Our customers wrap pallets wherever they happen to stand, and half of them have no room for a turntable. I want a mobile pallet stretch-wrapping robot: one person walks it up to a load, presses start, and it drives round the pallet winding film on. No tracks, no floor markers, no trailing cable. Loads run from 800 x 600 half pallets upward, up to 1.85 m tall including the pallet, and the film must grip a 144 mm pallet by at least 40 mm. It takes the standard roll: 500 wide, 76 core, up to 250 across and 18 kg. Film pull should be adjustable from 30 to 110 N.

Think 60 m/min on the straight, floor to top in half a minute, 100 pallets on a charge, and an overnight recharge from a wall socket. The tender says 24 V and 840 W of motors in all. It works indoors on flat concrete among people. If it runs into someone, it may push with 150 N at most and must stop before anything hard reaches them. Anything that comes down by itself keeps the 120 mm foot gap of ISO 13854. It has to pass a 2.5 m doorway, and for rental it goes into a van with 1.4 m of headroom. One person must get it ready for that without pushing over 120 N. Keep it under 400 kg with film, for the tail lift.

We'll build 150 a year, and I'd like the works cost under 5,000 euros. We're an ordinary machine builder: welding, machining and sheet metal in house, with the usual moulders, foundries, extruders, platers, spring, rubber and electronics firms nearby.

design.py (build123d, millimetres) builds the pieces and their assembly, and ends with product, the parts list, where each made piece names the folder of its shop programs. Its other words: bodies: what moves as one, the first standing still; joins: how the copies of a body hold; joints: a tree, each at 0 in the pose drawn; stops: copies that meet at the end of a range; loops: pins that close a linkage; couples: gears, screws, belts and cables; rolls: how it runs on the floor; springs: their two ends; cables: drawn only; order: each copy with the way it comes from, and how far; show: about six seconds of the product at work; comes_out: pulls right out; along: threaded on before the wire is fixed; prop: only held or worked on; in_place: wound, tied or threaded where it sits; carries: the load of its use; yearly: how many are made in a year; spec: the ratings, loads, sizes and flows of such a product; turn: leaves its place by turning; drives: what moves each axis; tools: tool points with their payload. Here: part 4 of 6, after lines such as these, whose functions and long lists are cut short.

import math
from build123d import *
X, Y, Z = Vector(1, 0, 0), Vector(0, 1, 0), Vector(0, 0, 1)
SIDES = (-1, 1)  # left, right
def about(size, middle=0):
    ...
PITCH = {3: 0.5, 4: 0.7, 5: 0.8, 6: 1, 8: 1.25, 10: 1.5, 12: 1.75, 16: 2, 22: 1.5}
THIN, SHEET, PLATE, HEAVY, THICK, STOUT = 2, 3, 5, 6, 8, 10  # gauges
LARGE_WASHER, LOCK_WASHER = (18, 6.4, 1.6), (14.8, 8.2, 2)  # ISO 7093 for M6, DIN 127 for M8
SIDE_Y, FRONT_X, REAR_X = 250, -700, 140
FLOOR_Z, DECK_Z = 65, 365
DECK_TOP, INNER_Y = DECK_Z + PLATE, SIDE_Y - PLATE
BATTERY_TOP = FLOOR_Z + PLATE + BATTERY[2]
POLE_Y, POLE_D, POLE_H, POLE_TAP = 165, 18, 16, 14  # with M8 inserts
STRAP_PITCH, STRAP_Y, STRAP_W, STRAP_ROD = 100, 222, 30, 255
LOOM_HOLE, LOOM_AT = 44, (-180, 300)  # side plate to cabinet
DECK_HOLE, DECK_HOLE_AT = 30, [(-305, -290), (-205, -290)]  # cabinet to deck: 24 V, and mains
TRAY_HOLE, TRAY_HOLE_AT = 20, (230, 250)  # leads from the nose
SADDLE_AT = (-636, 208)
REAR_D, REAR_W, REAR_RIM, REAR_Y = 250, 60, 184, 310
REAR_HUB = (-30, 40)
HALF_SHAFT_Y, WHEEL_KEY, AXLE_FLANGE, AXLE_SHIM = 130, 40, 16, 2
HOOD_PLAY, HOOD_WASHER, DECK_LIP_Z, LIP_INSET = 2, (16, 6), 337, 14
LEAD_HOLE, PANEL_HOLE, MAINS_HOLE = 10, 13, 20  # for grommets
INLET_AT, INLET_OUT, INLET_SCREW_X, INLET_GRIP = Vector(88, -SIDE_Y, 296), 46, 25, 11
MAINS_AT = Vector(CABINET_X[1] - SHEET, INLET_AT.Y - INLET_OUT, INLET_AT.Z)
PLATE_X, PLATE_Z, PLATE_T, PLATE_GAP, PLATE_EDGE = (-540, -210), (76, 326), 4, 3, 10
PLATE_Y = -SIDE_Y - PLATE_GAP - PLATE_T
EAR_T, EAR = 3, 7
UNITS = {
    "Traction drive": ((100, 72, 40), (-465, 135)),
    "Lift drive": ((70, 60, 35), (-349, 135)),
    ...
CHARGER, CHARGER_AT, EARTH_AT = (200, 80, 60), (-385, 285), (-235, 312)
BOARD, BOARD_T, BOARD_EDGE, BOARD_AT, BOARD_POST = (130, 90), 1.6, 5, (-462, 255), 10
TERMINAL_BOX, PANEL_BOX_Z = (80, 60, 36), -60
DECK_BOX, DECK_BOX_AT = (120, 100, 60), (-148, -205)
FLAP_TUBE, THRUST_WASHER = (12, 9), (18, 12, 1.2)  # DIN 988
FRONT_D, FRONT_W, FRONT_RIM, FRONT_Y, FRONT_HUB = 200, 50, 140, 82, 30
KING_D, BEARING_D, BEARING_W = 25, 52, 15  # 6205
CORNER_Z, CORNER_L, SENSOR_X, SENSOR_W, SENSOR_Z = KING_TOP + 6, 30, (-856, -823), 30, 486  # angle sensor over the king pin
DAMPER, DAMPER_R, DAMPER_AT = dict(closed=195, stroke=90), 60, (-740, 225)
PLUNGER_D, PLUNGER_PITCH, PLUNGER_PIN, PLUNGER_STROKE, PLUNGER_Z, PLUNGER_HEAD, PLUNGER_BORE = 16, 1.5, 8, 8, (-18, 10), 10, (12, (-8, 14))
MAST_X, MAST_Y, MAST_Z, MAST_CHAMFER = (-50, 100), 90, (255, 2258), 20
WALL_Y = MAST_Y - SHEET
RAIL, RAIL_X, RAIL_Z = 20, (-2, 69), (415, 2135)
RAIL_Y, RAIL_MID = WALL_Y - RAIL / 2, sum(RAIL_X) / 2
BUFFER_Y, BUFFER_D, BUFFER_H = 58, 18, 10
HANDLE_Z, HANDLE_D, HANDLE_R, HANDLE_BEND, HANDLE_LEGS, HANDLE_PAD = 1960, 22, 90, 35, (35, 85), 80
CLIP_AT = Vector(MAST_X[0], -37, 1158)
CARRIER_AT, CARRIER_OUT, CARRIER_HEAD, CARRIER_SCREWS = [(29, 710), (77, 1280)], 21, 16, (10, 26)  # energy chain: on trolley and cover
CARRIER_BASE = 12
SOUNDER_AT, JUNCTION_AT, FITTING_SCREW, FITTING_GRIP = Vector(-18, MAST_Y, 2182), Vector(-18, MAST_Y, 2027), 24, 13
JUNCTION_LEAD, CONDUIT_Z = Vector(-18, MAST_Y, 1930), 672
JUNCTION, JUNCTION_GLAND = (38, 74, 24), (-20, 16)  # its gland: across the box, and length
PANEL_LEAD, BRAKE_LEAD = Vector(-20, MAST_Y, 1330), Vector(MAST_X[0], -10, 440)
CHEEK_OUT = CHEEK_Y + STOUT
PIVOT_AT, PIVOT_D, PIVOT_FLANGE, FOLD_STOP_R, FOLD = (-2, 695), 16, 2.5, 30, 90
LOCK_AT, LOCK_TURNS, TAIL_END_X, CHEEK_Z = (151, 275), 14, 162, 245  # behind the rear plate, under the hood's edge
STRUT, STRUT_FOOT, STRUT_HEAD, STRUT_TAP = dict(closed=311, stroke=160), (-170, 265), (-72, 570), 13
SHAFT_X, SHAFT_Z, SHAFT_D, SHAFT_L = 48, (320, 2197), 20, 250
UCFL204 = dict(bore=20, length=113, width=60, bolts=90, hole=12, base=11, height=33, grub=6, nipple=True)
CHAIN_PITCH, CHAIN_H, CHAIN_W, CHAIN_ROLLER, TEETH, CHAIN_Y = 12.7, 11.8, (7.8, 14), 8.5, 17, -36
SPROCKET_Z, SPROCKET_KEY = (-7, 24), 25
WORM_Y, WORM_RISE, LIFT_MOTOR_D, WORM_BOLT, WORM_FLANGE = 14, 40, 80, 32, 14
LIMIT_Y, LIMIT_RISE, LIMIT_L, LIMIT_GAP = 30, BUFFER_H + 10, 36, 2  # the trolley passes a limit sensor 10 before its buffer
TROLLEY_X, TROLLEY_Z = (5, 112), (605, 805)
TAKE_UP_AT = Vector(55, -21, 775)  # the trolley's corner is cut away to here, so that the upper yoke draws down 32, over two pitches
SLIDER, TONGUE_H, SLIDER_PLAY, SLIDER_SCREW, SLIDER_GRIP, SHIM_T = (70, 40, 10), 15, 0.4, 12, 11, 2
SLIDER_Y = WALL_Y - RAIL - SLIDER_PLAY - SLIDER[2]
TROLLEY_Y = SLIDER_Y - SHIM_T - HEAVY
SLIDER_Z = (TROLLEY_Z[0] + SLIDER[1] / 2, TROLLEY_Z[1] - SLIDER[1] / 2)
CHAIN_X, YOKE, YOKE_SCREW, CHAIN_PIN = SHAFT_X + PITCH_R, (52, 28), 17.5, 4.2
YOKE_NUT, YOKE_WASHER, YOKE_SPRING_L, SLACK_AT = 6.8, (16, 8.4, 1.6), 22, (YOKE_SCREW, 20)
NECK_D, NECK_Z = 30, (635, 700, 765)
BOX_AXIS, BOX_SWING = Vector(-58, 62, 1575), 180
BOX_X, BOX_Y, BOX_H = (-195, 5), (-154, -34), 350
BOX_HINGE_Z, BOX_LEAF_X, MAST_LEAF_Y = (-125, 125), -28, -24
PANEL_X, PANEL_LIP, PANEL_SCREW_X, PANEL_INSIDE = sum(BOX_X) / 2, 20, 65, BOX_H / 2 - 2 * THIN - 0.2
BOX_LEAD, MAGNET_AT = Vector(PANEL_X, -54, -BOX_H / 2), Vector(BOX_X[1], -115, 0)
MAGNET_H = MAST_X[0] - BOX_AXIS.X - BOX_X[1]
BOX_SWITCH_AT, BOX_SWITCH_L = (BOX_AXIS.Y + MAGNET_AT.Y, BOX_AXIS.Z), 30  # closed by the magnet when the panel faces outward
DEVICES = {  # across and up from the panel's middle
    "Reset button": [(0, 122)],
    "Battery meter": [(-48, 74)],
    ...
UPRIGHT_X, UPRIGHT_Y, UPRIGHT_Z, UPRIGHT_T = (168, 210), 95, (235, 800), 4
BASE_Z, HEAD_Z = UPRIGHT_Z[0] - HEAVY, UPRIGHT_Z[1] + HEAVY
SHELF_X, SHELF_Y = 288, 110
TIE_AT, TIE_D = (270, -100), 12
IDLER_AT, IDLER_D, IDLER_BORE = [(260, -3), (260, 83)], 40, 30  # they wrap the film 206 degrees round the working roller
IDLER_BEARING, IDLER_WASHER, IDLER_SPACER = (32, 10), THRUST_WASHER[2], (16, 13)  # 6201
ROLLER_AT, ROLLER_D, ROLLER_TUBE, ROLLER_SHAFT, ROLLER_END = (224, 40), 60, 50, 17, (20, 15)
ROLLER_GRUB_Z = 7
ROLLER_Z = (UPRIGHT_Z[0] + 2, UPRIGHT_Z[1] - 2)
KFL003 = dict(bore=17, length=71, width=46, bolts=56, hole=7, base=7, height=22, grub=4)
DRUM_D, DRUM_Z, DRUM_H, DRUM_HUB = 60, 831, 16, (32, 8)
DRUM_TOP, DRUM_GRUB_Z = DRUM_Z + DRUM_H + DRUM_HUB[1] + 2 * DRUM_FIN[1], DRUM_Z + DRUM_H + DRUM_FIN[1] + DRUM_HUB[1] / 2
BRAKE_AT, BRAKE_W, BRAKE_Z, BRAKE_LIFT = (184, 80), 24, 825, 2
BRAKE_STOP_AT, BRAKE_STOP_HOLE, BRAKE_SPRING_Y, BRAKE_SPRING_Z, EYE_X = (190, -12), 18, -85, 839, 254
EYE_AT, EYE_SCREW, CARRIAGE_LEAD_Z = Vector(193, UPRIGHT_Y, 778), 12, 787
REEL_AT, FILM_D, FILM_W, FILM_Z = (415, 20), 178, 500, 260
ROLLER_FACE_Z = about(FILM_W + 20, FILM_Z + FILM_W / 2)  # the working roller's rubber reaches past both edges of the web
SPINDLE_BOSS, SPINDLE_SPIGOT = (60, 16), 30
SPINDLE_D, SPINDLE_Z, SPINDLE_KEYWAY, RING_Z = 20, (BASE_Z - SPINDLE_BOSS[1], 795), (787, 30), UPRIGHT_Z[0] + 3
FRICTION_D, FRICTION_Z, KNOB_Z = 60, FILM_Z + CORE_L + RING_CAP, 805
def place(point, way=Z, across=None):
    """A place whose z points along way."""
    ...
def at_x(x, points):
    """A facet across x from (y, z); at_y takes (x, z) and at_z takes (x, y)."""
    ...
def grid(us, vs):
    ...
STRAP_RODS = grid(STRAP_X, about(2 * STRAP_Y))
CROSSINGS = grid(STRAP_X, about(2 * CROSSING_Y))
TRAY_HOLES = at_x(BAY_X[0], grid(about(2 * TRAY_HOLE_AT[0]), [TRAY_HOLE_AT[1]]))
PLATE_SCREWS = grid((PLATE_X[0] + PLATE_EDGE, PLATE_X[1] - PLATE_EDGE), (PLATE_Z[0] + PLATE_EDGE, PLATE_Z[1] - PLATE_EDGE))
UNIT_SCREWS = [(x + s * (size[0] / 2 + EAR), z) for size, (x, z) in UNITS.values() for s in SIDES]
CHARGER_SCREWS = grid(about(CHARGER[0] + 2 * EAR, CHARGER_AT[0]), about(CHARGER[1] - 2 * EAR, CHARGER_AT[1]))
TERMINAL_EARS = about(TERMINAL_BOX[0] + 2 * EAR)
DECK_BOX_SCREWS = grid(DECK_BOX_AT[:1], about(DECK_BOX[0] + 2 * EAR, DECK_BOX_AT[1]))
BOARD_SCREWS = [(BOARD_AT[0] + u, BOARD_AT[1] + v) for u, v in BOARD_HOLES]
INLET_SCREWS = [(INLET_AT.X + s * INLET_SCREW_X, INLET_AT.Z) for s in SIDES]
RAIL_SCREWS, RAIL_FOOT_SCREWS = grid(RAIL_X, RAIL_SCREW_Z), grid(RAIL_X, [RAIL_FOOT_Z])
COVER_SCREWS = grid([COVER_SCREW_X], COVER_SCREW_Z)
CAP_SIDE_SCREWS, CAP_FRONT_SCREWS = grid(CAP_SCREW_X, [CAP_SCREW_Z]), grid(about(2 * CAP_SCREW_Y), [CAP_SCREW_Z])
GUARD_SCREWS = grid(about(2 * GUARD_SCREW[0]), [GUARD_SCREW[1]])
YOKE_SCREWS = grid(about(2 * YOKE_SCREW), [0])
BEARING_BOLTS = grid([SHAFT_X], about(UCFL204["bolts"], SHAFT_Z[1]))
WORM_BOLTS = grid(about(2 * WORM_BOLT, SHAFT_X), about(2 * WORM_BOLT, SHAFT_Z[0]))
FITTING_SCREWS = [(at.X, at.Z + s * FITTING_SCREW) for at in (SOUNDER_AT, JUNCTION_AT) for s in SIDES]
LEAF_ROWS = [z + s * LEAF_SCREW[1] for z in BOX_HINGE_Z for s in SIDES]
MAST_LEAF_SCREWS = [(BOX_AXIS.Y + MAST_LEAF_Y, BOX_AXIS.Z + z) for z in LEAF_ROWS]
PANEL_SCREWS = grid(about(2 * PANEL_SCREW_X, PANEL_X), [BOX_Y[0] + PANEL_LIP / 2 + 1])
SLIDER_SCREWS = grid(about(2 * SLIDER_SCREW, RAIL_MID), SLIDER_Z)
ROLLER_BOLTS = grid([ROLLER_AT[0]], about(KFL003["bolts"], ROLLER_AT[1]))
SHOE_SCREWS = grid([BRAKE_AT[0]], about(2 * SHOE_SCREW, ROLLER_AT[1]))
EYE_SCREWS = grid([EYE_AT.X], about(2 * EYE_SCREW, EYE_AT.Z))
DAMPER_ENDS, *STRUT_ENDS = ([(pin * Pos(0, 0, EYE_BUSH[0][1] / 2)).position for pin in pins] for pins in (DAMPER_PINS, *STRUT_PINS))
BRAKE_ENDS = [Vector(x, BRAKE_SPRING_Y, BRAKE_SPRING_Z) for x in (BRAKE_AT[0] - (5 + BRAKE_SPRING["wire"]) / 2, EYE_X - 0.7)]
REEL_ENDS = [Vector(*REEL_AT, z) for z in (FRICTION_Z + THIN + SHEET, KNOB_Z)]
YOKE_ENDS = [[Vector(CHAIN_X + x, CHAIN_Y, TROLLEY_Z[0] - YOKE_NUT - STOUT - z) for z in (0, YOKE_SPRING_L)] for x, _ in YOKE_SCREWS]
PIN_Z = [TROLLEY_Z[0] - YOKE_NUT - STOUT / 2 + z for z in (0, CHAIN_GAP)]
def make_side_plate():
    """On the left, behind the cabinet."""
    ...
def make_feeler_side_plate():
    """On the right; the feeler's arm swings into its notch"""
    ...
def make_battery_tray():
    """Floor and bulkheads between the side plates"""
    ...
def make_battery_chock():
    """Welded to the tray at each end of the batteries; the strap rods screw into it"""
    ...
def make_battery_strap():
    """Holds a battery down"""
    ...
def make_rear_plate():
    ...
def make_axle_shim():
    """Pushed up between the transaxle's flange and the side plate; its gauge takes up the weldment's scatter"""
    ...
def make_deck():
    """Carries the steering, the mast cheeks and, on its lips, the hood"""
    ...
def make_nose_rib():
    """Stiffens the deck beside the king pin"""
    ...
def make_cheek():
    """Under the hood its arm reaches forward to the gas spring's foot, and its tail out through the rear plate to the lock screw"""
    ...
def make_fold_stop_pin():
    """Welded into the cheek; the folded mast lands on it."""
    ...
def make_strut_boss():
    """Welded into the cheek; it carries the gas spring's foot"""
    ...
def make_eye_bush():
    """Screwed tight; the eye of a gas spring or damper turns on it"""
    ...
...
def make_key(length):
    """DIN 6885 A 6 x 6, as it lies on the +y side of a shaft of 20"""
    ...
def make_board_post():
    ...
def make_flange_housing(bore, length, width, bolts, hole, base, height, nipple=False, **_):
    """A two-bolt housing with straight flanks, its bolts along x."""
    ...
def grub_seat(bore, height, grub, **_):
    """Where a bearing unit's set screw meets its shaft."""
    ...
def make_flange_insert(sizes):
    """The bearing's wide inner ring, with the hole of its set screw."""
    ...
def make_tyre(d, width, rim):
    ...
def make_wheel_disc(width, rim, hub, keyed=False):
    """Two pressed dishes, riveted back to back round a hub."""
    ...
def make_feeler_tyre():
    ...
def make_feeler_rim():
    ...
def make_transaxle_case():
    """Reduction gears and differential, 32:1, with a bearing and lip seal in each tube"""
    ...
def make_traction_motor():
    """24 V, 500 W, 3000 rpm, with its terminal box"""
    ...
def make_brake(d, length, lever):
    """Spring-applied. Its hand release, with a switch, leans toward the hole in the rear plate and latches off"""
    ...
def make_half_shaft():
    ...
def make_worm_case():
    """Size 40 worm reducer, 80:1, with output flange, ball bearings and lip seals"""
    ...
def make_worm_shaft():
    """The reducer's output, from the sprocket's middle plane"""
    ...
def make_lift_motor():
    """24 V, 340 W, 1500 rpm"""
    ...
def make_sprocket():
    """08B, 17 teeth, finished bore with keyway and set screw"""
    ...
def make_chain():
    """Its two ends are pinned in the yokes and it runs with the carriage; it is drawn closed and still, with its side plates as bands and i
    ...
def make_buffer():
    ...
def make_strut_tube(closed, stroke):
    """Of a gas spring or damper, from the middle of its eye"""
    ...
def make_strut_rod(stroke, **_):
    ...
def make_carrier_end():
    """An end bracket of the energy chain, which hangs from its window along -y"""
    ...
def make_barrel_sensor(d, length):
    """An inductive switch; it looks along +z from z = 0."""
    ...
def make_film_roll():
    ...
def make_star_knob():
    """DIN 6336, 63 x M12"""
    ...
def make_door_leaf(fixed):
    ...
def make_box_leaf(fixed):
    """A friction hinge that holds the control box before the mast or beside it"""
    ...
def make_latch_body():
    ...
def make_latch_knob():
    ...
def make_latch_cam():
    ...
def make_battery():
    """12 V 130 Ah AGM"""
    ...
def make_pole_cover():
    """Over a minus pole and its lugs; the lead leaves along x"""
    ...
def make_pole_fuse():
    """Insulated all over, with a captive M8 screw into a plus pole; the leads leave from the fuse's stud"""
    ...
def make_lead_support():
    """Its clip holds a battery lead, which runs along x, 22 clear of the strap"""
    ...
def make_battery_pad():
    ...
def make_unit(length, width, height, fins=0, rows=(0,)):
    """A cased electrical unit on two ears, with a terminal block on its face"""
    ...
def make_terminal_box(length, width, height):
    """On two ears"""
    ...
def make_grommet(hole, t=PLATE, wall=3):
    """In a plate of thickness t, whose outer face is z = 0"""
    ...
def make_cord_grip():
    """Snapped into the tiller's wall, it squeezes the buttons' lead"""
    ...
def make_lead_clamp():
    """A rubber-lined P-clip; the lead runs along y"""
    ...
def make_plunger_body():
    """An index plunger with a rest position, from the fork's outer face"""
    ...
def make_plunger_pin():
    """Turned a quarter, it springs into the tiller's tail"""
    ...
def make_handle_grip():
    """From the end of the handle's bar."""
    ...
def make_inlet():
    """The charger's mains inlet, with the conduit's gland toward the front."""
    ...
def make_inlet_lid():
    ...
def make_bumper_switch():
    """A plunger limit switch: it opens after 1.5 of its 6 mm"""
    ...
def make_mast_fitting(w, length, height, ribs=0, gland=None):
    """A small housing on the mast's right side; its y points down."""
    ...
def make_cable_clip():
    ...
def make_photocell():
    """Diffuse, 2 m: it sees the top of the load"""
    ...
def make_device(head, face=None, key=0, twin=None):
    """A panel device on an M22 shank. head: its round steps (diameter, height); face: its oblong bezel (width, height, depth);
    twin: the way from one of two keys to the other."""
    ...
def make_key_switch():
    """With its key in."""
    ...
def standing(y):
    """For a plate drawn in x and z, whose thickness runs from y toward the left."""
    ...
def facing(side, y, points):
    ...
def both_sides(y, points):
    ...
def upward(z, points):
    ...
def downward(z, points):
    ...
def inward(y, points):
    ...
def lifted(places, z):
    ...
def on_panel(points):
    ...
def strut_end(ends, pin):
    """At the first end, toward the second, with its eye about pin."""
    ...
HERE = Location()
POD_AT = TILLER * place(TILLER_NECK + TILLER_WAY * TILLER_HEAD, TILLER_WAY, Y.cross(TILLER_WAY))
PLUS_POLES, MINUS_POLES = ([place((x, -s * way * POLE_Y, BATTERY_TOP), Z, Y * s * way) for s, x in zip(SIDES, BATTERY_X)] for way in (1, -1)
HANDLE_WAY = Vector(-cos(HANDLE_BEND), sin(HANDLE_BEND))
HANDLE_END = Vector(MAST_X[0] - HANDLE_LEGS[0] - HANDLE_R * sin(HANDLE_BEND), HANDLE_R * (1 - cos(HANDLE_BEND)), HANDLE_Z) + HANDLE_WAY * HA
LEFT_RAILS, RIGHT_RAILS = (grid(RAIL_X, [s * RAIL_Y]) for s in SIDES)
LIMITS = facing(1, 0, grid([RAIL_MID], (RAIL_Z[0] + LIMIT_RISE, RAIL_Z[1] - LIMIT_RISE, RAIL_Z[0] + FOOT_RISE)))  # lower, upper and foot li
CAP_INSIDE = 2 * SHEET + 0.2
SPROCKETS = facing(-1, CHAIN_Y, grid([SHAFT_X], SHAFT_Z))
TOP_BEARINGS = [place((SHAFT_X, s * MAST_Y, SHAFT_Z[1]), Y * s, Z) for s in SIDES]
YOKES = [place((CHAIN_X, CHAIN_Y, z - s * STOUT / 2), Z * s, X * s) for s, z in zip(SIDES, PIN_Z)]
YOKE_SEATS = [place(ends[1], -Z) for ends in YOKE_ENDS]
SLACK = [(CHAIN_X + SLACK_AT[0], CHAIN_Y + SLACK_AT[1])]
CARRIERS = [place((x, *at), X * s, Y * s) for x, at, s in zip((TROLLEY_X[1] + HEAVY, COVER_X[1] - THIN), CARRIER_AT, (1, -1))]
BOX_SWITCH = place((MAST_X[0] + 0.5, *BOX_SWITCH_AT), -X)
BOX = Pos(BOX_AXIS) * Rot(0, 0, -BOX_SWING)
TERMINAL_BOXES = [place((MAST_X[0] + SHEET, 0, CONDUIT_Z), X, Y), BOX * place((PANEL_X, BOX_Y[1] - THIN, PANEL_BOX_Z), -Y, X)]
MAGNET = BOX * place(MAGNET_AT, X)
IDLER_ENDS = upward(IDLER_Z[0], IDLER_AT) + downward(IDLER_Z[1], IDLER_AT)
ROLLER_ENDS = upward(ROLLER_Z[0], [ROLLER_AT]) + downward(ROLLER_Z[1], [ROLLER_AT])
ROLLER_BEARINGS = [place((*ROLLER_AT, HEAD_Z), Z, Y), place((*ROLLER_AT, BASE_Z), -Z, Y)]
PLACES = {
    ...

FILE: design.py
    "Strap rod": upward(FLOOR_Z + PLATE + STRAP_ROD, STRAP_RODS),
    "Strap nut": upward(BATTERY_TOP + THICK, STRAP_RODS),
    "Pole fuse": PLUS_POLES,
    "Pole screw": lifted(MINUS_POLES, POLE_H),
    "Pole cover": MINUS_POLES,
    "Lead support": upward(BATTERY_TOP + THICK, CROSSINGS),
    "Charger": upward(DECK_TOP, [CHARGER_AT]),
    "Charger screw": upward(DECK_TOP + EAR_T, CHARGER_SCREWS),
    "Earth washer": upward(DECK_TOP, [EARTH_AT]),
    "Earth lug": upward(DECK_TOP + 0.6, [EARTH_AT]),
    "Earth screw": upward(DECK_TOP + 1.4, [EARTH_AT]),
    "Inlet": [place(INLET_AT, -Y, X)],
    "Inlet lid": [place(INLET_AT + X * 42 - Y * INLET_OUT, X, Y)],
    "Inlet screw": facing(-1, -SIDE_Y - INLET_GRIP, INLET_SCREWS),
    "Electrics plate": [standing(PLATE_Y + PLATE_T)],
    "Plate spacer": facing(-1, -SIDE_Y, PLATE_SCREWS),
    "Plate screw": facing(-1, PLATE_Y, PLATE_SCREWS),
    "Traction drive": facing(-1, PLATE_Y, [UNITS["Traction drive"][1]]),
    "Lift drive": facing(-1, PLATE_Y, [UNITS["Lift drive"][1]]),
    "Contactor": facing(-1, PLATE_Y, [UNITS["Contactor"][1]]),
    "Safety relay": facing(-1, PLATE_Y, [UNITS["Safety relay"][1]]),
    "Main breaker": facing(-1, PLATE_Y, [UNITS["Main breaker"][1]]),
    "Lift breaker": facing(-1, PLATE_Y, [UNITS["Lift breaker"][1]]),
    "Control fuse": facing(-1, PLATE_Y, [UNITS["Control fuse"][1]]),
    "Unit screw": facing(-1, PLATE_Y - EAR_T, UNIT_SCREWS),
    "Board post": facing(-1, PLATE_Y, BOARD_SCREWS),
    "Control board": facing(-1, PLATE_Y - BOARD_POST, [BOARD_AT]),
    "Board screw": facing(-1, PLATE_Y - BOARD_POST - BOARD_T, BOARD_SCREWS),
    "Deck box": [place((*DECK_BOX_AT, DECK_TOP), Z, Y)],
    "Terminal box": TERMINAL_BOXES,
    "Terminal box screw": upward(DECK_TOP + EAR_T, DECK_BOX_SCREWS) + [TERMINAL_BOXES[0] * Pos(u, 0, EAR_T) for u in TERMINAL_EARS],
    "Loom grommet": facing(-1, -SIDE_Y, [LOOM_AT]),
    "Deck grommet": upward(DECK_TOP, DECK_HOLE_AT),
    "Tray grommet": [place(Vector(point) - X * PLATE, -X) for point in TRAY_HOLES],
    "Conduit grommet": [place(MAINS_AT, -X)],
    "Lead grommet": [POD_AT * Pos(0, 0, SHEET), place(BRAKE_LEAD, -X), place(JUNCTION_LEAD, Y)],
    "Panel grommet": [place(PANEL_LEAD, Y)],
    "Sheet grommet": [BOX * place(BOX_LEAD, -Z)],
    "Carriage grommet": [place((UPRIGHT_X[0] + UPRIGHT_T, 0, CARRIAGE_LEAD_Z), X)],
    # Mast
    "Mast": [HERE],
    "Hinge plate left": [standing(-MAST_Y)],
    "Hinge plate right": [standing(MAST_Y)],
    "Mast cap": [HERE],
    "Mast cover left": [HERE],
    "Mast cover right": [HERE],
    "Foot guard": [HERE],
    "Handle pad": [place((MAST_X[0] + SHEET, 0, HANDLE_Z), X, Y)],
    "Mast nut": inward(WALL_Y, COVER_SCREWS) + [place(point, X) for point in at_x(MAST_X[0] + SHEET, GUARD_SCREWS)],
    "Cap nut": inward(MAST_Y - CAP_INSIDE, CAP_SIDE_SCREWS) + [place(point, X) for point in at_x(MAST_X[0] + CAP_INSIDE, CAP_FRONT_SCREWS)],
    "Cover screw": both_sides(MAST_Y + THIN, COVER_SCREWS),
    "Guard screw": [place(point, -X) for point in at_x(MAST_X[0] - SHEET, GUARD_SCREWS)],
    "Cap screw": both_sides(MAST_Y, CAP_SIDE_SCREWS[:1]) + both_sides(MAST_Y + THIN, CAP_SIDE_SCREWS[1:]) + [place(point, -X) for point in at_x(MAST_X[0], CAP_FRONT_SCREWS)],
    "Pivot bush": both_sides(MAST_Y, [PIVOT_AT]),
    "Pivot bolt": both_sides(CHEEK_OUT + 0.5 + PIVOT_FLANGE, [PIVOT_AT]),
    "Lock screw": both_sides(CHEEK_OUT, [LOCK_AT]),
    "Gas spring tube": [strut_end(ends, Y) for ends in STRUT_ENDS],
    "Gas spring rod": [strut_end(ends[::-1], Y) for ends in STRUT_ENDS],
    "Rail": upward(0, [(x, s * RAIL_Y) for s in SIDES for x in RAIL_X]),
    "Rail screw": both_sides(MAST_Y, RAIL_SCREWS),
    "Rail foot screw": both_sides(MAST_Y + STOUT, RAIL_FOOT_SCREWS),
    "End bar": [Pos(RAIL_MID, -RAIL_Y, z) * Rot(0, 0, 180) for z in (RAIL_Z[0] - THICK, RAIL_Z[1])],
    "Limit bracket": [Pos(RAIL_MID, RAIL_Y, z) * Rot(0, 90 + 90 * s, 0) for s, z in zip(SIDES, RAIL_Z)],
    "End bar screw": [at for way, z, s in zip((downward, upward), RAIL_Z, SIDES) for at in way(z + s * THICK, LEFT_RAILS) + way(z + s * PLATE, RIGHT_RAILS)],
    "Buffer": upward(RAIL_Z[0], [(RAIL_MID, -BUFFER_Y)]) + downward(RAIL_Z[1], [(RAIL_MID, -BUFFER_Y)]),
    "Lift limit": lifted(LIMITS, TROLLEY_Y - LIMIT_GAP),
    "Limit nut": [at * nut for at in LIMITS for nut in (Pos(0, 0, LIMIT_Y), place(Z * (LIMIT_Y - PLATE), -Z))],
    "Mast handle": [Pos(MAST_X[0], 0, HANDLE_Z)],
    "Handle grip": [place(HANDLE_END, HANDLE_WAY)],
    "Handle screw": [place((MAST_X[0] + SHEET + PLATE, 0, HANDLE_Z), X)],
    "Sounder": [place(SOUNDER_AT, Y, X)],
    "Junction box": [place(JUNCTION_AT, Y, X)],
    "Fitting screw": facing(1, MAST_Y + FITTING_GRIP, FITTING_SCREWS),
    "Cable clip": [place(CLIP_AT + X * SHEET, X, Y), *inward(INNER_Y, [SADDLE_AT])],
    "Clip screw": [place(CLIP_AT, -X)],
    # Lift
    "Worm case": [Pos(SHAFT_X, 0, SHAFT_Z[0])],
    "Worm shaft": SPROCKETS[:1],
    "Lift motor": [place((SHAFT_X - 70, WORM_Y, SHAFT_Z[0] + WORM_RISE), -X)],
    "Lift brake": [place((SHAFT_X - 215, WORM_Y, SHAFT_Z[0] + WORM_RISE), -X)],
    "Worm screw": facing(1, MAST_Y + STOUT, WORM_BOLTS),
    "Top shaft": [place((SHAFT_X, 0, SHAFT_Z[1]), -Y, X)],
    "Top bearing housing": TOP_BEARINGS,
    "Top bearing insert": TOP_BEARINGS,
    "Top bearing set screw": [at * place(grub_seat(**UCFL204) + X * 6, X) for at in TOP_BEARINGS],
    "Bearing bolt": both_sides(MAST_Y + UCFL204["base"], BEARING_BOLTS),
    "Bearing nut": inward(WALL_Y, BEARING_BOLTS),
    "Sprocket": SPROCKETS,
    "Sprocket key": lifted(SPROCKETS, sum(SPROCKET_Z) / 2),
    "Sprocket set screw": [at * place((SHAFT_D / 2 + 12, 0, 16), X) for at in SPROCKETS],
    "Chain": SPROCKETS[:1],
    "Trolley": [HERE],
    "Chain lug": [Pos(CHAIN_X, CHAIN_Y, z) for z in (TROLLEY_Z[0], TAKE_UP_AT.Z - THICK)],
    "Neck": [place((TROLLEY_X[1] + HEAVY, 0, z), X) for z in NECK_Z],
    "Chain yoke": YOKES,
    "Yoke screw": [YOKES[1] * at for at in upward(STOUT, YOKE_SCREWS)],
    "Yoke nut": [YOKES[1] * at for at in downward(0, YOKE_SCREWS)],
    "Yoke stud": lifted(YOKE_SEATS, YOKE_WASHER[2]),
    "Stud washer": YOKE_SEATS,
    "Yoke spring": [place(ends[0], -Z) for ends in YOKE_ENDS],
    "Stud nut": downward(TROLLEY_Z[0], [(CHAIN_X + x, CHAIN_Y) for x, _ in YOKE_SCREWS]),
    "Chain pin": facing(1, CHAIN_Y + YOKE[1] / 2, grid([CHAIN_X], PIN_Z)),
    "Chain pin nut": [place((CHAIN_X, CHAIN_Y - YOKE[1] / 2, z), -Y, Z) for z in PIN_Z],
    "Slack sensor": downward(TROLLEY_Z[0] - YOKE_NUT + LIMIT_GAP, SLACK),
    "Slack nut": downward(TROLLEY_Z[0], SLACK) + upward(TROLLEY_Z[0] + THICK, SLACK),
    "Carrier end": CARRIERS,
    "Carrier screw": [CARRIERS[0] * at for at in upward(CARRIER_BASE, grid([0], CARRIER_SCREWS))],
    "Carrier stud": [CARRIERS[1] * at for at in upward(-THIN, grid([0], CARRIER_SCREWS))],
    "Carrier nut": [CARRIERS[1] * at for at in upward(CARRIER_BASE, grid([0], CARRIER_SCREWS))],
    "Slider": both_sides(SLIDER_Y, grid([RAIL_MID], SLIDER_Z)),
    "Slider shim": both_sides(SLIDER_Y - SHIM_T, grid([RAIL_MID], SLIDER_Z)),
    "Slider washer": both_sides(SLIDER_Y + SLIDER_GRIP, SLIDER_SCREWS),
    "Slider screw": both_sides(SLIDER_Y + SLIDER_GRIP + LARGE_WASHER[2], SLIDER_SCREWS),
    # Control box
    "Control box": [BOX],
    "Control panel": [BOX],
    "Panel screw": [BOX * at for at in upward(BOX_H / 2, PANEL_SCREWS) + downward(-BOX_H / 2, PANEL_SCREWS)],
    "Panel nut": [BOX * at for at in downward(PANEL_INSIDE, PANEL_SCREWS) + upward(-PANEL_INSIDE, PANEL_SCREWS)],
    "Box screw": [TERMINAL_BOXES[1] * at for at in downward(-THIN, grid(TERMINAL_EARS, [0]))],
    "Box nut": [TERMINAL_BOXES[1] * Pos(u, 0, EAR_T) for u in TERMINAL_EARS],
    "Box magnet": [MAGNET],
    "Magnet screw": lifted([MAGNET], MAGNET_H - 0.02),
    "Magnet nut": [MAGNET * place(Z * -THIN, -Z)],
    "Mast leaf": [Pos(BOX_AXIS + Z * z) for z in BOX_HINGE_Z],
    "Box leaf": [BOX * Pos(0, 0, z) for z in BOX_HINGE_Z],
    "Mast leaf screw": [place(point, X) for point in at_x(MAST_X[0] + SHEET, MAST_LEAF_SCREWS)],
    "Box leaf screw": [BOX * at for at in facing(-1, BOX_Y[1] - THIN, grid([BOX_LEAF_X], LEAF_ROWS))],
    "Box switch": [BOX_SWITCH],
    "Reset button": on_panel(DEVICES["Reset button"]),
    "Battery meter": on_panel(DEVICES["Battery meter"]),
    "Counter": on_panel(DEVICES["Counter"]),
    "Push button": on_panel(DEVICES["Push button"]),
    "Start stop button": on_panel(DEVICES["Start stop button"]),
    "Speed knob": on_panel(DEVICES["Speed knob"]),
    "Key switch": on_panel(DEVICES["Key switch"]),
    "Stop button": on_panel(DEVICES["Stop button"]),
    "Device nut": [at * place(Z * -THIN, -Z) for points in DEVICES.values() for at in on_panel(points)],
    # Film carriage
    "Upright": [HERE],
    "Base plate": [Pos(0, 0, BASE_Z)],
    "Head plate": [HERE],
    "Neck screw": [place((UPRIGHT_X[0] + UPRIGHT_T, 0, z), X) for z in NECK_Z],
    "Tie rod": upward(UPRIGHT_Z[0], IDLER_AT + [TIE_AT]),
    "Tie screw": upward(HEAD_Z, IDLER_AT + [TIE_AT]) + downward(BASE_Z, IDLER_AT + [TIE_AT]),
    "Idler tube": IDLER_ENDS[:2],
    "Idler bearing outer": IDLER_ENDS,
    "Idler bearing inner": IDLER_ENDS,
    "Idler spacer": lifted(IDLER_ENDS[:2], IDLER_BEARING[1]),
    "Idler washer": lifted(IDLER_ENDS, -IDLER_WASHER),
    "Roller tube": upward(ROLLER_Z[0] + ROLLER_END[0], [ROLLER_AT]),
    "Roller end": ROLLER_ENDS,
    "Roller sleeve": upward(ROLLER_FACE_Z[0], [ROLLER_AT]),
    "Roller set screw": [at * place((0, ROLLER_SHAFT / 2 + 16, ROLLER_GRUB_Z), Y) for at in ROLLER_ENDS],
    "Roller shaft": upward(BASE_Z - KFL003["height"], [ROLLER_AT]),
    "Roller bearing housing": ROLLER_BEARINGS,
    "Roller bearing insert": ROLLER_BEARINGS,
    "Roller bearing set screw": [at * place(grub_seat(**KFL003) + X * 5, X) for at in ROLLER_BEARINGS],
    "Roller bearing screw": upward(HEAD_Z + KFL003["base"], ROLLER_BOLTS) + downward(BASE_Z - KFL003["base"], ROLLER_BOLTS),
    "Brake drum": upward(DRUM_Z, [ROLLER_AT]),
    "Drum set screw": [place((ROLLER_AT[0], ROLLER_AT[1] + ROLLER_SHAFT / 2 + 8, DRUM_GRUB_Z), Y)],
    "Brake lever": [HERE],
    "Brake post": upward(HEAD_Z, [BRAKE_AT]),
    "Brake washer": upward(BRAKE_Z + PLATE + 0.3, [BRAKE_AT]),
    "Brake post screw": upward(BRAKE_Z + PLATE + 1.9, [BRAKE_AT]),
    "Brake stop screw": downward(UPRIGHT_Z[1], [BRAKE_STOP_AT]),
    "Brake stop nut": upward(HEAD_Z, [BRAKE_STOP_AT]),
    "Brake shoe": upward(BRAKE_Z + PLATE, [(BRAKE_AT[0], ROLLER_AT[1])]),
    "Shoe screw": downward(BRAKE_Z, SHOE_SCREWS),
    "Brake spring screw": upward(BRAKE_Z + 20, [(BRAKE_AT[0], BRAKE_SPRING_Y)]),
    "Brake spring nut": upward(BRAKE_Z + PLATE, [(BRAKE_AT[0], BRAKE_SPRING_Y)]),
    "Brake spring": [place(BRAKE_ENDS[0], X, Y)],
    "Tension screw": [place((EYE_X, BRAKE_SPRING_Y, BRAKE_SPRING_Z), X, Z)],
    "Tension nut": [place((SHELF_X + 10 + HEAVY, BRAKE_SPRING_Y, BRAKE_SPRING_Z), X)],
    "Tension lock nut": [place((SHELF_X + 10, BRAKE_SPRING_Y, BRAKE_SPRING_Z), -X)],
    "Photocell": [place(EYE_AT, Y, X)],
    "Photocell screw": facing(1, UPRIGHT_Y + 16, EYE_SCREWS),
    "Spindle": upward(SPINDLE_Z[0], [REEL_AT]),
    "Spindle boss": upward(SPINDLE_Z[0], [REEL_AT]),
    "Spindle washer": upward(UPRIGHT_Z[0], [REEL_AT]),
    "Spindle set screw": facing(1, REEL_AT[1] + SPINDLE_D / 2 + 20, [(REEL_AT[0], BASE_Z - SPINDLE_BOSS[1] / 2)]),
    "Lower ring": upward(RING_Z, [REEL_AT]),
    "Reel disc": upward(FILM_Z - THIN, [REEL_AT]),
    "Film roll": upward(FILM_Z, [REEL_AT]),
    "Upper ring": downward(FRICTION_Z, [REEL_AT]),
    "Friction washer": upward(FRICTION_Z, [REEL_AT]),
    "Pressure disc": upward(FRICTION_Z + THIN, [REEL_AT]),
    "Reel spring": [Pos(REEL_ENDS[0])],
    "Reel knob": upward(KNOB_Z, [REEL_AT]),
}

if __name__ == "__main__":
    def spread(piece, name):
        return [at * piece for at in PLACES[name]]

    assembly = Compound(children=[
        *spread(make_side_plate(), "Side plate"),  # Side plate
        *spread(make_feeler_side_plate(), "Feeler side plate"),  # Feeler side plate
        *spread(make_battery_tray(), "Battery tray"),  # Battery tray
        *spread(make_rear_plate(), "Rear plate"),  # Rear plate
        *spread(make_deck(), "Deck"),  # Deck
        *spread(make_nose_rib(), "Nose rib"),  # Nose rib
        *spread(make_cheek(), "Cheek"),  # Cheek
        *spread(make_fold_stop_pin(), "Fold stop pin"),  # Fold stop pin
        *spread(make_strut_boss(), "Strut boss"),  # Strut boss
        *spread(make_cabinet(), "Cabinet"),  # Cabinet
        *spread(make_door_jamb(), "Door jamb"),  # Door jamb
        *spread(make_battery_chock(), "Battery chock"),  # Battery chock
        *spread(make_bumper_pocket(), "Bumper pocket"),  # Bumper pocket
        *spread(make_transaxle_case(), "Transaxle"),  # Transaxle
        *spread(make_traction_motor(), "Traction motor"),  # Traction motor
        *spread(make_brake(84, 45, 66), "Traction brake"),  # Traction brake
        *spread(make_half_shaft(), "Half shaft"),  # Half shaft
        *spread(make_axle_shim(), "Axle shim"),  # Axle shim
        *spread(make_screw("ISO4017", 10, 25), "Axle bolt"),  # Axle bolt
        *spread(make_key(WHEEL_KEY), "Wheel key"),  # Wheel key
        *spread(make_tyre(REAR_D, REAR_W, REAR_RIM), "Rear tyre"),  # Rear tyre
        *spread(make_wheel_disc(REAR_W, REAR_RIM, REAR_HUB, True), "Rear disc"),  # Rear disc
        *spread(make_end_washer(), "End washer"),  # End washer
        *spread(make_ring(*LOCK_WASHER), "End lock washer"),  # End lock washer
        *spread(make_screw("ISO4017", 8, 16), "End screw"),  # End screw
        *spread(make_bearing_housing(), "Bearing housing"),  # Bearing housing
        *spread(make_ring(*LOCK_WASHER), "Housing lock washer"),  # Housing lock washer
        *spread(make_screw("ISO4762", 8, 16), "Housing screw"),  # Housing screw
        *spread(make_ring(BEARING_D, 34.2, BEARING_W), "King bearing outer"),  # King bearing outer
        *spread(make_ring(33.6, KING_D, BEARING_W), "King bearing inner"),  # King bearing inner
        *spread(make_bearing_spacer(), "Bearing spacer"),  # Bearing spacer
        *spread(make_ring(32, KING_D, 2), "Support washer"),  # Support washer
        *spread(make_fork_side(), "Fork side"),  # Fork side
        *spread(make_fork_lock_side(), "Fork lock side"),  # Fork lock side
        *spread(make_fork_top(), "Fork top"),  # Fork top
        *spread(make_fork_web(), "Fork web"),  # Fork web
        *spread(make_fork_spacer(), "Fork spacer"),  # Fork spacer
        *spread(make_screw("ISO4017", 8, 90), "Fork bolt"),  # Fork bolt
        *spread(make_lock_nut(8), "Fork nut"),  # Fork nut
        *spread(make_king_pin(), "King pin"),  # King pin
        *spread(make_front_axle(), "Front axle"),  # Front axle
        *spread(make_tiller_stop(), "Tiller stop"),  # Tiller stop
        *spread(make_spring_lever(), "Spring lever"),  # Spring lever
        *spread(make_lock_nut(16), "King nut"),  # King nut
        *spread(make_post(), "Post"),  # Post
        *spread(make_post_gusset(), "Post gusset"),  # Post gusset
        *spread(make_stop_sleeve(), "Stop sleeve"),  # Stop sleeve
        *spread(make_hook_sleeve(), "Hook sleeve"),  # Hook sleeve
        *spread(make_screw("ISO4762", 10, 60), "Hook screw"),  # Hook screw
        *spread(make_lock_nut(10), "Hook nut"),  # Hook nut
        *spread(make_steering_spring(), "Steering spring"),  # Steering spring
        *spread(make_strut_tube(**DAMPER), "Damper tube"),  # Damper tube
        *spread(make_strut_rod(**DAMPER), "Damper rod"),  # Damper rod
        *spread(make_eye_bush(), "Eye bush"),  # Eye bush
        *spread(make_screw("ISO4017", 10, 25), "Eye screw"),  # Eye screw
        *spread(make_sensor_bracket(), "Sensor bracket"),  # Sensor bracket
        *spread(make_screw("ISO4762", 5, 8), "Bracket screw"),  # Bracket screw
        *spread(make_screw("ISO4017", 6, 8), "Sensor magnet"),  # Sensor magnet
        *spread(make_barrel_sensor(12, CORNER_L), "Corner sensor"),  # Corner sensor
        *spread(make_ring_nut(17, 12, 4), "Sensor nut"),  # Sensor nut
        *spread(make_tyre(FRONT_D, FRONT_W, FRONT_RIM), "Front tyre"),  # Front tyre
        *spread(make_wheel_disc(FRONT_W, FRONT_RIM, about(2 * FRONT_HUB)), "Front disc"),  # Front disc
        *spread(make_tiller(), "Tiller"),  # Tiller
        *spread(make_tiller_bush(), "Tiller bush"),  # Tiller bush
        *spread(make_grip(), "Grip"),  # Grip
        *spread(make_pod_floor(), "Pod floor"),  # Pod floor
        *spread(make_pod(), "Pod"),  # Pod
        *spread(make_pod_cap(), "Pod cap"),  # Pod cap
        *spread(make_screw("ISO7380", 4, 12), "Pod screw"),  # Pod screw

        *spread(make_device([(23, 1)], (34, 62, 10), 2, twin=Y), "Tiller button"),  # Tiller button
        *spread(make_ring_nut(27, 22, 5), "Button nut"),  # Button nut
        *spread(make_screw("ISO4762", 10, 100), "Tiller bolt"),  # Tiller bolt
        *spread(make_lock_nut(10), "Tiller nut"),  # Tiller nut
        *spread(make_tiller_eye(), "Tiller eye"),  # Tiller eye
        *spread(make_tiller_spring(), "Tiller spring"),  # Tiller spring
        *spread(make_plunger_body(), "Plunger body"),  # Plunger body
        *spread(make_plunger_pin(), "Plunger pin"),  # Plunger pin
        *spread(make_ring_nut(24, PLUNGER_D, 8), "Plunger nut"),  # Plunger nut
        *spread(make_cord_grip(), "Cord grip"),  # Cord grip
        *spread(make_lead_clamp(), "Lead clamp"),  # Lead clamp
        *spread(make_screw("ISO7380", 5, 8), "Lead clamp screw"),  # Lead clamp screw
        *spread(make_arm_foot(), "Arm foot"),  # Arm foot
        *spread(make_feeler_arm(), "Feeler arm"),  # Feeler arm
        *spread(make_feeler_boss(), "Feeler boss"),  # Feeler boss
        *spread(make_screw("ISO4017", 8, 25), "Arm screw"),  # Arm screw
        *spread(make_lock_nut(8), "Arm nut"),  # Arm nut
        *spread(make_feeler_axle(), "Feeler axle"),  # Feeler axle
        *spread(make_screw("ISO4017", 8, 16), "Feeler clamp screw"),  # Feeler clamp screw
        *spread(make_feeler_tyre(), "Feeler tyre"),  # Feeler tyre
        *spread(make_feeler_rim(), "Feeler rim"),  # Feeler rim
        *spread(make_bumper_flap(), "Bumper flap"),  # Bumper flap
        *spread(make_bumper_band(), "Bumper band"),  # Bumper band
        *spread(make_bumper_strip(), "Bumper strip"),  # Bumper strip
        *spread(make_screw("ISO7380", 5, 8), "Band screw"),  # Band screw
        *spread(make_screw("ISO4017", 5, 25), "Trip screw"),  # Trip screw
        *spread(make_ring_nut(8, 5, 2.5), "Trip nut"),  # Trip nut
        *spread(make_flap_spring(), "Flap spring"),  # Flap spring
        *spread(make_screw("ISO7380", 5, 30), "Flap spring screw"),  # Flap spring screw
        *spread(make_ring(*THRUST_WASHER), "Flap washer"),  # Flap washer
        *spread(make_flap_tube(), "Flap tube"),  # Flap tube
        *spread(make_screw("ISO4017", 8, 140), "Flap bolt"),  # Flap bolt
        *spread(make_lock_nut(8), "Flap nut"),  # Flap nut
        *spread(make_bumper_switch(), "Bumper switch"),  # Bumper switch
        *spread(make_screw("ISO4762", 5, 16), "Switch screw"),  # Switch screw
        *spread(make_screw("ISO7380", 5, 12), "Saddle screw"),  # Saddle screw
        *spread(make_hood_shell(), "Hood shell"),  # Hood shell
        *spread(make_hood_corner_left(), "Hood corner left"),  # Hood corner left
        *spread(make_hood_corner_right(), "Hood corner right"),  # Hood corner right
        *spread(make_hood_tail_left(), "Hood tail left"),  # Hood tail left
        *spread(make_hood_tail_right(), "Hood tail right"),  # Hood tail right
        *spread(make_ring(*HOOD_WASHER, HOOD_PLAY), "Hood washer"),  # Hood washer
        *spread(make_screw("ISO7380", 5, 10), "Hood screw"),  # Hood screw
        *spread(make_door(), "Door"),  # Door
        *spread(make_door_leaf(True), "Hinge fixed leaf"),  # Hinge fixed leaf
        *spread(make_door_leaf(False), "Hinge door leaf"),  # Hinge door leaf
        *spread(make_clinch_nut(5), "Tab nut"),  # Tab nut
        *spread(make_screw("ISO10642", 5, 12), "Tab screw"),  # Tab screw
        *spread(make_screw("ISO10642", 5, 16), "Door screw"),  # Door screw
        *spread(make_lock_nut(5), "Door nut"),  # Door nut
        *spread(make_latch_body(), "Latch body"),  # Latch body
        *spread(make_latch_knob(), "Latch knob"),  # Latch knob
        *spread(make_ring_nut(27, 22, 5), "Latch nut"),  # Latch nut
        *spread(make_latch_cam(), "Latch cam"),  # Latch cam
        *spread(make_screw("ISO7380", 5, 10), "Cam screw"),  # Cam screw
        *spread(make_battery(), "Battery"),  # Battery
        *spread(make_battery_pad(), "Battery pad"),  # Battery pad
        *spread(make_battery_strap(), "Battery strap"),  # Battery strap
        *spread(make_screw("ROD", 8, 255), "Strap rod"),  # Strap rod
        *spread(make_lock_nut(8), "Strap nut"),  # Strap nut
        *spread(make_pole_fuse(), "Pole fuse"),  # Pole fuse
        *spread(make_screw("ISO4017", 8, 12), "Pole screw"),  # Pole screw
        *spread(make_pole_cover(), "Pole cover"),  # Pole cover
        *spread(make_lead_support(), "Lead support"),  # Lead support
        *spread(make_unit(*CHARGER, 16, about(CHARGER[1] - 2 * EAR)), "Charger"),  # Charger
        *spread(make_screw("ISO4762", 4, 8), "Charger screw"),  # Charger screw
        *spread(make_ring(10, 5.3, 0.6), "Earth washer"),  # Earth washer
        *spread(make_earth_lug(), "Earth lug"),  # Earth lug
        *spread(make_screw("ISO4762", 5, 8), "Earth screw"),  # Earth screw
        *spread(make_inlet(), "Inlet"),  # Inlet
        *spread(make_inlet_lid(), "Inlet lid"),  # Inlet lid
        *spread(make_screw("ISO4762", 5, 16), "Inlet screw"),  # Inlet screw
        *spread(make_electrics_plate(), "Electrics plate"),  # Electrics plate
        *spread(make_ring(10, 5.3, PLATE_GAP), "Plate spacer"),  # Plate spacer
        *spread(make_screw("ISO7380", 5, 12), "Plate screw"),  # Plate screw
        *spread(make_unit(*UNITS["Traction drive"][0], 9), "Traction drive"),  # Traction drive
        *spread(make_unit(*UNITS["Lift drive"][0], 6), "Lift drive"),  # Lift drive
        *spread(make_unit(*UNITS["Contactor"][0]), "Contactor"),  # Contactor
        *spread(make_unit(*UNITS["Safety relay"][0]), "Safety relay"),  # Safety relay
        *spread(make_unit(*UNITS["Main breaker"][0]), "Main breaker"),  # Main breaker
        *spread(make_unit(*UNITS["Lift breaker"][0]), "Lift breaker"),  # Lift breaker
        *spread(make_unit(*UNITS["Control fuse"][0]), "Control fuse"),  # Control fuse
        *spread(make_screw("ISO4762", 4, 8), "Unit screw"),  # Unit screw
        *spread(make_board_post(), "Board post"),  # Board post
        *spread(make_control_board(), "Control board"),  # Control board
        *spread(make_screw("ISO7380", 3, 6), "Board screw"),  # Board screw
        *spread(make_terminal_box(*DECK_BOX), "Deck box"),  # Deck box
        *spread(make_terminal_box(*TERMINAL_BOX), "Terminal box"),  # Terminal box
        *spread(make_screw("ISO4762", 3, 6), "Terminal box screw"),  # Terminal box screw
        *spread(make_grommet(LOOM_HOLE), "Loom grommet"),  # Loom grommet
        *spread(make_grommet(DECK_HOLE), "Deck grommet"),  # Deck grommet
        *spread(make_grommet(TRAY_HOLE), "Tray grommet"),  # Tray grommet
        *spread(make_grommet(MAINS_HOLE, SHEET, 2), "Conduit grommet"),  # Conduit grommet
        *spread(make_grommet(LEAD_HOLE, SHEET, 2), "Lead grommet"),  # Lead grommet
        *spread(make_grommet(PANEL_HOLE, SHEET, 2), "Panel grommet"),  # Panel grommet
        *spread(make_grommet(PANEL_HOLE, THIN, 2), "Sheet grommet"),  # Sheet grommet
        *spread(make_grommet(LEAD_HOLE, UPRIGHT_T, 2), "Carriage grommet"),  # Carriage grommet
        *spread(make_mast(), "Mast"),  # Mast
        *spread(make_hinge_plate_left(), "Hinge plate left"),  # Hinge plate left
        *spread(make_hinge_plate_right(), "Hinge plate right"),  # Hinge plate right
        *spread(make_mast_cap(), "Mast cap"),  # Mast cap
        *spread(make_mast_cover_left(), "Mast cover left"),  # Mast cover left
        *spread(make_mast_cover_right(), "Mast cover right"),  # Mast cover right
        *spread(make_foot_guard(), "Foot guard"),  # Foot guard
        *spread(make_handle_pad(), "Handle pad"),  # Handle pad
        *spread(make_clinch_nut(5), "Mast nut"),  # Mast nut
        *spread(make_clinch_nut(5), "Cap nut"),  # Cap nut
        *spread(make_screw("ISO7380", 5, 8), "Cover screw"),  # Cover screw
        *spread(make_screw("ISO7380", 5, 10), "Guard screw"),  # Guard screw
        *spread(make_screw("ISO7380", 5, 10), "Cap screw"),  # Cap screw
        *spread(make_pivot_bush(), "Pivot bush"),  # Pivot bush
        *spread(make_screw("ISO4017", 8, 40), "Pivot bolt"),  # Pivot bolt
        *spread(make_screw("ISO4762", 10, 20), "Lock screw"),  # Lock screw
        *spread(make_strut_tube(**STRUT), "Gas spring tube"),  # Gas spring tube
        *spread(make_strut_rod(**STRUT), "Gas spring rod"),  # Gas spring rod
        *spread(make_rail(), "Rail"),  # Rail
        *spread(make_screw("ISO7380", 8, 20), "Rail screw"),  # Rail screw
        *spread(make_screw("ISO10642", 8, 25), "Rail foot screw"),  # Rail foot screw
        *spread(make_end_bar(), "End bar"),  # End bar
        *spread(make_limit_bracket(), "Limit bracket"),  # Limit bracket
        *spread(make_screw("ISO7380", 6, 16), "End bar screw"),  # End bar screw
        *spread(make_buffer(), "Buffer"),  # Buffer
        *spread(make_barrel_sensor(8, LIMIT_L), "Lift limit"),  # Lift limit
        *spread(make_ring_nut(13, 8, 4), "Limit nut"),  # Limit nut
        *spread(make_mast_handle(), "Mast handle"),  # Mast handle
        *spread(make_handle_grip(), "Handle grip"),  # Handle grip
        *spread(make_screw("ISO4762", 10, 25), "Handle screw"),  # Handle screw
        *spread(make_mast_fitting(52, 90, 38, 5), "Sounder"),  # Sounder
        *spread(make_mast_fitting(*JUNCTION, gland=JUNCTION_GLAND), "Junction box"),  # Junction box
        *spread(make_screw("ISO4762", 3, 16), "Fitting screw"),  # Fitting screw
        *spread(make_cable_clip(), "Cable clip"),  # Cable clip
        *spread(make_screw("ISO7380", 5, 10), "Clip screw"),  # Clip screw
        *spread(make_worm_case(), "Worm case"),  # Worm case
        *spread(make_worm_shaft(), "Worm shaft"),  # Worm shaft
        *spread(make_lift_motor(), "Lift motor"),  # Lift motor
        *spread(make_brake(74, 38, 0), "Lift brake"),  # Lift brake
        *spread(make_screw("ISO10642", 8, 25), "Worm screw"),  # Worm screw
        *spread(make_top_shaft(), "Top shaft"),  # Top shaft
        *spread(make_flange_housing(**UCFL204), "Top bearing housing"),  # Top bearing housing
        *spread(make_flange_insert(UCFL204), "Top bearing insert"),  # Top bearing insert
        *spread(make_screw("ISO4026", 6, 6), "Top bearing set screw"),  # Top bearing set screw
        *spread(make_screw("ISO4017", 10, 30), "Bearing bolt"),  # Bearing bolt
        *spread(make_lock_nut(10), "Bearing nut"),  # Bearing nut
        *spread(make_sprocket(), "Sprocket"),  # Sprocket
        *spread(make_key(SPROCKET_KEY), "Sprocket key"),  # Sprocket key
        *spread(make_screw("ISO4026", 6, 12), "Sprocket set screw"),  # Sprocket set screw
        *spread(make_chain(), "Chain"),  # Chain
        *spread(make_trolley(), "Trolley"),  # Trolley
        *spread(make_chain_lug(), "Chain lug"),  # Chain lug
        *spread(make_neck(), "Neck"),  # Neck
        *spread(make_chain_yoke(), "Chain yoke"),  # Chain yoke
        *spread(make_screw("ISO4017", 8, 60), "Yoke screw"),  # Yoke screw
        *spread(make_ring_nut(13, 8, 4), "Yoke nut"),  # Yoke nut
        *spread(make_screw("ISO4017", 8, 50), "Yoke stud"),  # Yoke stud
        *spread(make_ring(*YOKE_WASHER), "Stud washer"),  # Stud washer
        *spread(make_yoke_spring(), "Yoke spring"),  # Yoke spring
        *spread(make_ring_nut(13, 8, YOKE_NUT), "Stud nut"),  # Stud nut
        *spread(make_screw("ISO4762", 4, 40), "Chain pin"),  # Chain pin
        *spread(make_lock_nut(4), "Chain pin nut"),  # Chain pin nut
        *spread(make_barrel_sensor(8, LIMIT_L), "Slack sensor"),  # Slack sensor
        *spread(make_ring_nut(13, 8, 4), "Slack nut"),  # Slack nut
        *spread(make_carrier_end(), "Carrier end"),  # Carrier end
        *spread(make_screw("ISO7380", 4, 20), "Carrier screw"),  # Carrier screw
        *spread(make_clinch_stud(4, 20), "Carrier stud"),  # Carrier stud
        *spread(make_lock_nut(4), "Carrier nut"),  # Carrier nut
        *spread(make_slider(), "Slider"),  # Slider
        *spread(make_slider_shim(), "Slider shim"),  # Slider shim
        *spread(make_ring(*LARGE_WASHER), "Slider washer"),  # Slider washer
        *spread(make_screw("ISO4762", 6, 20), "Slider screw"),  # Slider screw
        *spread(make_control_box(), "Control box"),  # Control box
        *spread(make_control_panel(), "Control panel"),  # Control panel
        *spread(make_screw("ISO7380", 4, 8), "Panel screw"),  # Panel screw
        *spread(make_clinch_nut(4), "Panel nut"),  # Panel nut
        *spread(make_screw("ISO7380", 3, 10), "Box screw"),  # Box screw
        *spread(make_lock_nut(3), "Box nut"),  # Box nut
        *spread(make_magnet(), "Box magnet"),  # Box magnet
        *spread(make_screw("ISO10642", 4, 12), "Magnet screw"),  # Magnet screw
        *spread(make_lock_nut(4), "Magnet nut"),  # Magnet nut
        *spread(make_box_leaf(True), "Mast leaf"),  # Mast leaf
        *spread(make_box_leaf(False), "Box leaf"),  # Box leaf
        *spread(make_screw("ISO7380", 5, 8), "Mast leaf screw"),  # Mast leaf screw
        *spread(make_screw("ISO7380", 5, 8), "Box leaf screw"),  # Box leaf screw
        *spread(make_barrel_sensor(12, BOX_SWITCH_L), "Box switch"),  # Box switch
        *spread(make_device([(30, 9), (24, 7)]), "Reset button"),  # Reset button
        *spread(make_device([(23, 1)], (42, 28, 10)), "Battery meter"),  # Battery meter
        *spread(make_device([(23, 1)], (48, 48, 12)), "Counter"),  # Counter
        *spread(make_device([(30, 9), (23, 3)]), "Push button"),  # Push button
        *spread(make_device([(23, 1)], (52, 28, 12), twin=X), "Start stop button"),  # Start stop button
        *spread(make_device([(30, 4), (24, 9), (16, 9)]), "Speed knob"),  # Speed knob
        *spread(make_key_switch(), "Key switch"),  # Key switch
        *spread(make_device([(30, 18), (42, 14)]), "Stop button"),  # Stop button
        *spread(make_ring_nut(27, 22, 5), "Device nut"),  # Device nut
        *spread(make_upright(), "Upright"),  # Upright
        *spread(make_base_plate(), "Base plate"),  # Base plate
        *spread(make_head_plate(), "Head plate"),  # Head plate
        *spread(make_screw("ISO4762", 10, 20), "Neck screw"),  # Neck screw
        *spread(make_tie_rod(), "Tie rod"),  # Tie rod
        *spread(make_screw("ISO4762", 6, 16), "Tie screw"),  # Tie screw
        *spread(make_idler_tube(), "Idler tube"),  # Idler tube
        *spread(make_ring(IDLER_BEARING[0], 19, IDLER_BEARING[1]), "Idler bearing outer"),  # Idler bearing outer
        *spread(make_ring(18.4, TIE_D, IDLER_BEARING[1]), "Idler bearing inner"),  # Idler bearing inner
        *spread(make_idler_spacer(), "Idler spacer"),  # Idler spacer
        *spread(make_ring(*THRUST_WASHER), "Idler washer"),  # Idler washer
        *spread(make_roller_tube(), "Roller tube"),  # Roller tube
        *spread(make_roller_end(), "Roller end"),  # Roller end
        *spread(make_roller_sleeve(), "Roller sleeve"),  # Roller sleeve
        *spread(make_screw("ISO4026", 6, 16), "Roller set screw"),  # Roller set screw
        *spread(make_roller_shaft(), "Roller shaft"),  # Roller shaft
        *spread(make_flange_housing(**KFL003), "Roller bearing housing"),  # Roller bearing housing
        *spread(make_flange_insert(KFL003), "Roller bearing insert"),  # Roller bearing insert
        *spread(make_screw("ISO4026", 4, 5), "Roller bearing set screw"),  # Roller bearing set screw
        *spread(make_screw("ISO4762", 6, 14), "Roller bearing screw"),  # Roller bearing screw
        *spread(make_brake_drum(), "Brake drum"),  # Brake drum
        *spread(make_screw("ISO4026", 6, 8), "Drum set screw"),  # Drum set screw
        *spread(make_brake_lever(), "Brake lever"),  # Brake lever
        *spread(make_brake_post(), "Brake post"),  # Brake post
        *spread(make_ring(*LARGE_WASHER), "Brake washer"),  # Brake washer
        *spread(make_screw("ISO4762", 6, 35), "Brake post screw"),  # Brake post screw
        *spread(make_screw("ISO4762", 8, 30), "Brake stop screw"),  # Brake stop screw
        *spread(make_lock_nut(8), "Brake stop nut"),  # Brake stop nut
        *spread(make_brake_shoe(), "Brake shoe"),  # Brake shoe
        *spread(make_screw("ISO7380", 5, 20), "Shoe screw"),  # Shoe screw
        *spread(make_screw("ISO4762", 5, 20), "Brake spring screw"),  # Brake spring screw
        *spread(make_ring_nut(8, 5, 2.5), "Brake spring nut"),  # Brake spring nut
        *spread(make_brake_spring(), "Brake spring"),  # Brake spring
        *spread(make_eye_bolt(), "Tension screw"),  # Tension screw
        *spread(make_knurled_nut(), "Tension nut"),  # Tension nut
        *spread(make_ring_nut(10, 6, 3), "Tension lock nut"),  # Tension lock nut
        *spread(make_photocell(), "Photocell"),  # Photocell
        *spread(make_screw("ISO4762", 4, 20), "Photocell screw"),  # Photocell screw
        *spread(make_spindle(), "Spindle"),  # Spindle
        *spread(make_spindle_boss(), "Spindle boss"),  # Spindle boss
        *spread(make_ring(37, 21, 3), "Spindle washer"),  # Spindle washer
        *spread(make_screw("ISO4026", 8, 20), "Spindle set screw"),  # Spindle set screw
        *spread(make_lower_ring(), "Lower ring"),  # Lower ring
        *spread(make_reel_disc(), "Reel disc"),  # Reel disc
        *spread(make_film_roll(), "Film roll"),  # Film roll
        *spread(make_upper_ring(), "Upper ring"),  # Upper ring
        *spread(make_friction_washer(), "Friction washer"),  # Friction washer
        *spread(make_pressure_disc(), "Pressure disc"),  # Pressure disc
        *spread(make_reel_spring(), "Reel spring"),  # Reel spring
        *spread(make_star_knob(), "Reel knob"),  # Reel knob
    ])


# ---------------------------------------------------------------- the product

STEEL, STRONG_STEEL, PANEL_STEEL, ACETAL = "mild steel S235", "structural steel S355", "steel DC01", "acetal (POM)"
GREY, RED, BLACK = "#a8a8a4 paint", "#c4121f paint", "black paint"
ZINC, DARK, RUBBER, BLACK_PLASTIC = "zinc steel", "blackened steel", "black rubber", "black plastic"
TRANSAXLE = "transaxle: DC motor 24 V 500 W 3000 rpm with 5 N m brake and latching hand release, 32:1 gearbox and differential"
LIFT_MOTOR = "DC motor 24 V 340 W 1500 rpm with brake and 80:1 worm reducer"
REAR_WHEEL, FRONT_WHEEL = "solid rubber drive wheel 250x60, keyed bore 20", "solid rubber wheel 200x50 with sealed ball bearings, bore 20"
FEELER_WHEEL = "pneumatic wheel 320x100, 2 bar, with sealed ball bearings, bore 17"
TOP_BEARING, ROLLER_BEARING = "flange bearing unit UCFL204, sealed", "flange bearing unit KFL003, sealed"
DOOR_HINGE, BOX_HINGE, DOOR_LATCH = "butt hinge 40x48", "cranked torque hinge 5 N m", "quarter-turn latch with wing knob"
INLET = "mains inlet 230 V 10 A with fuse, lid and conduit gland"
GAS_SPRING = "gas traction spring 10/28, 700 N, stroke 160, damped both ways, with eyes"
STEER_DAMPER = "hydraulic damper 10/28, 6 kN s/m, stroke 90, with eyes"
ANGLE_SENSOR = "Hall angle sensor M12x1, 24 V, 0 to 10 V"
INDEX_PLUNGER = "index plunger M16x1.5 with rest position, pin 8, stroke 8"
ENERGY_CHAIN = "energy chain 8x11, bend radius 24, 900 long, with its end brackets"
FILM_GRAMS, LIFT_FORCE = 8800, 950


def made(folder, material, finish=None, **more):
    return {"folder": folder, "material": material, **({"finish": finish} if finish else {}), **more}


def bought(name, finish=None, material=None, grams=None, threads=None):
    given = {"bought": name, "finish": finish, "material": material, "grams": grams, "threads": threads}
    return {word: value for word, value in given.items() if value}


def female(d, start, way, length, pitch=None):
    return {"male": False, "d": d, "pitch": pitch or PITCH[d], "from": list(start), "to": list(Vector(start) + way * length)}


def male(*sizes):
    return {**female(*sizes), "male": True}


def each(*names):
    """Every copy of the named pieces; a name with its number stands for that copy."""
    return [copy for name in names for copy in ([f"{name}-{k + 1}" for k in range(len(PLACES[name]))] if name in PLACES else [name])]


def where(copy):
    name, _, number = copy.rpartition("-")
    return PLACES[name][int(number) - 1]


def own_z(copy):
    return where(copy).z_axis.direction


def joined(how, name, *others):
    """Each copy of the first with each of the others."""
    return [[a, b, how] for a in each(name) for b in each(*others)]
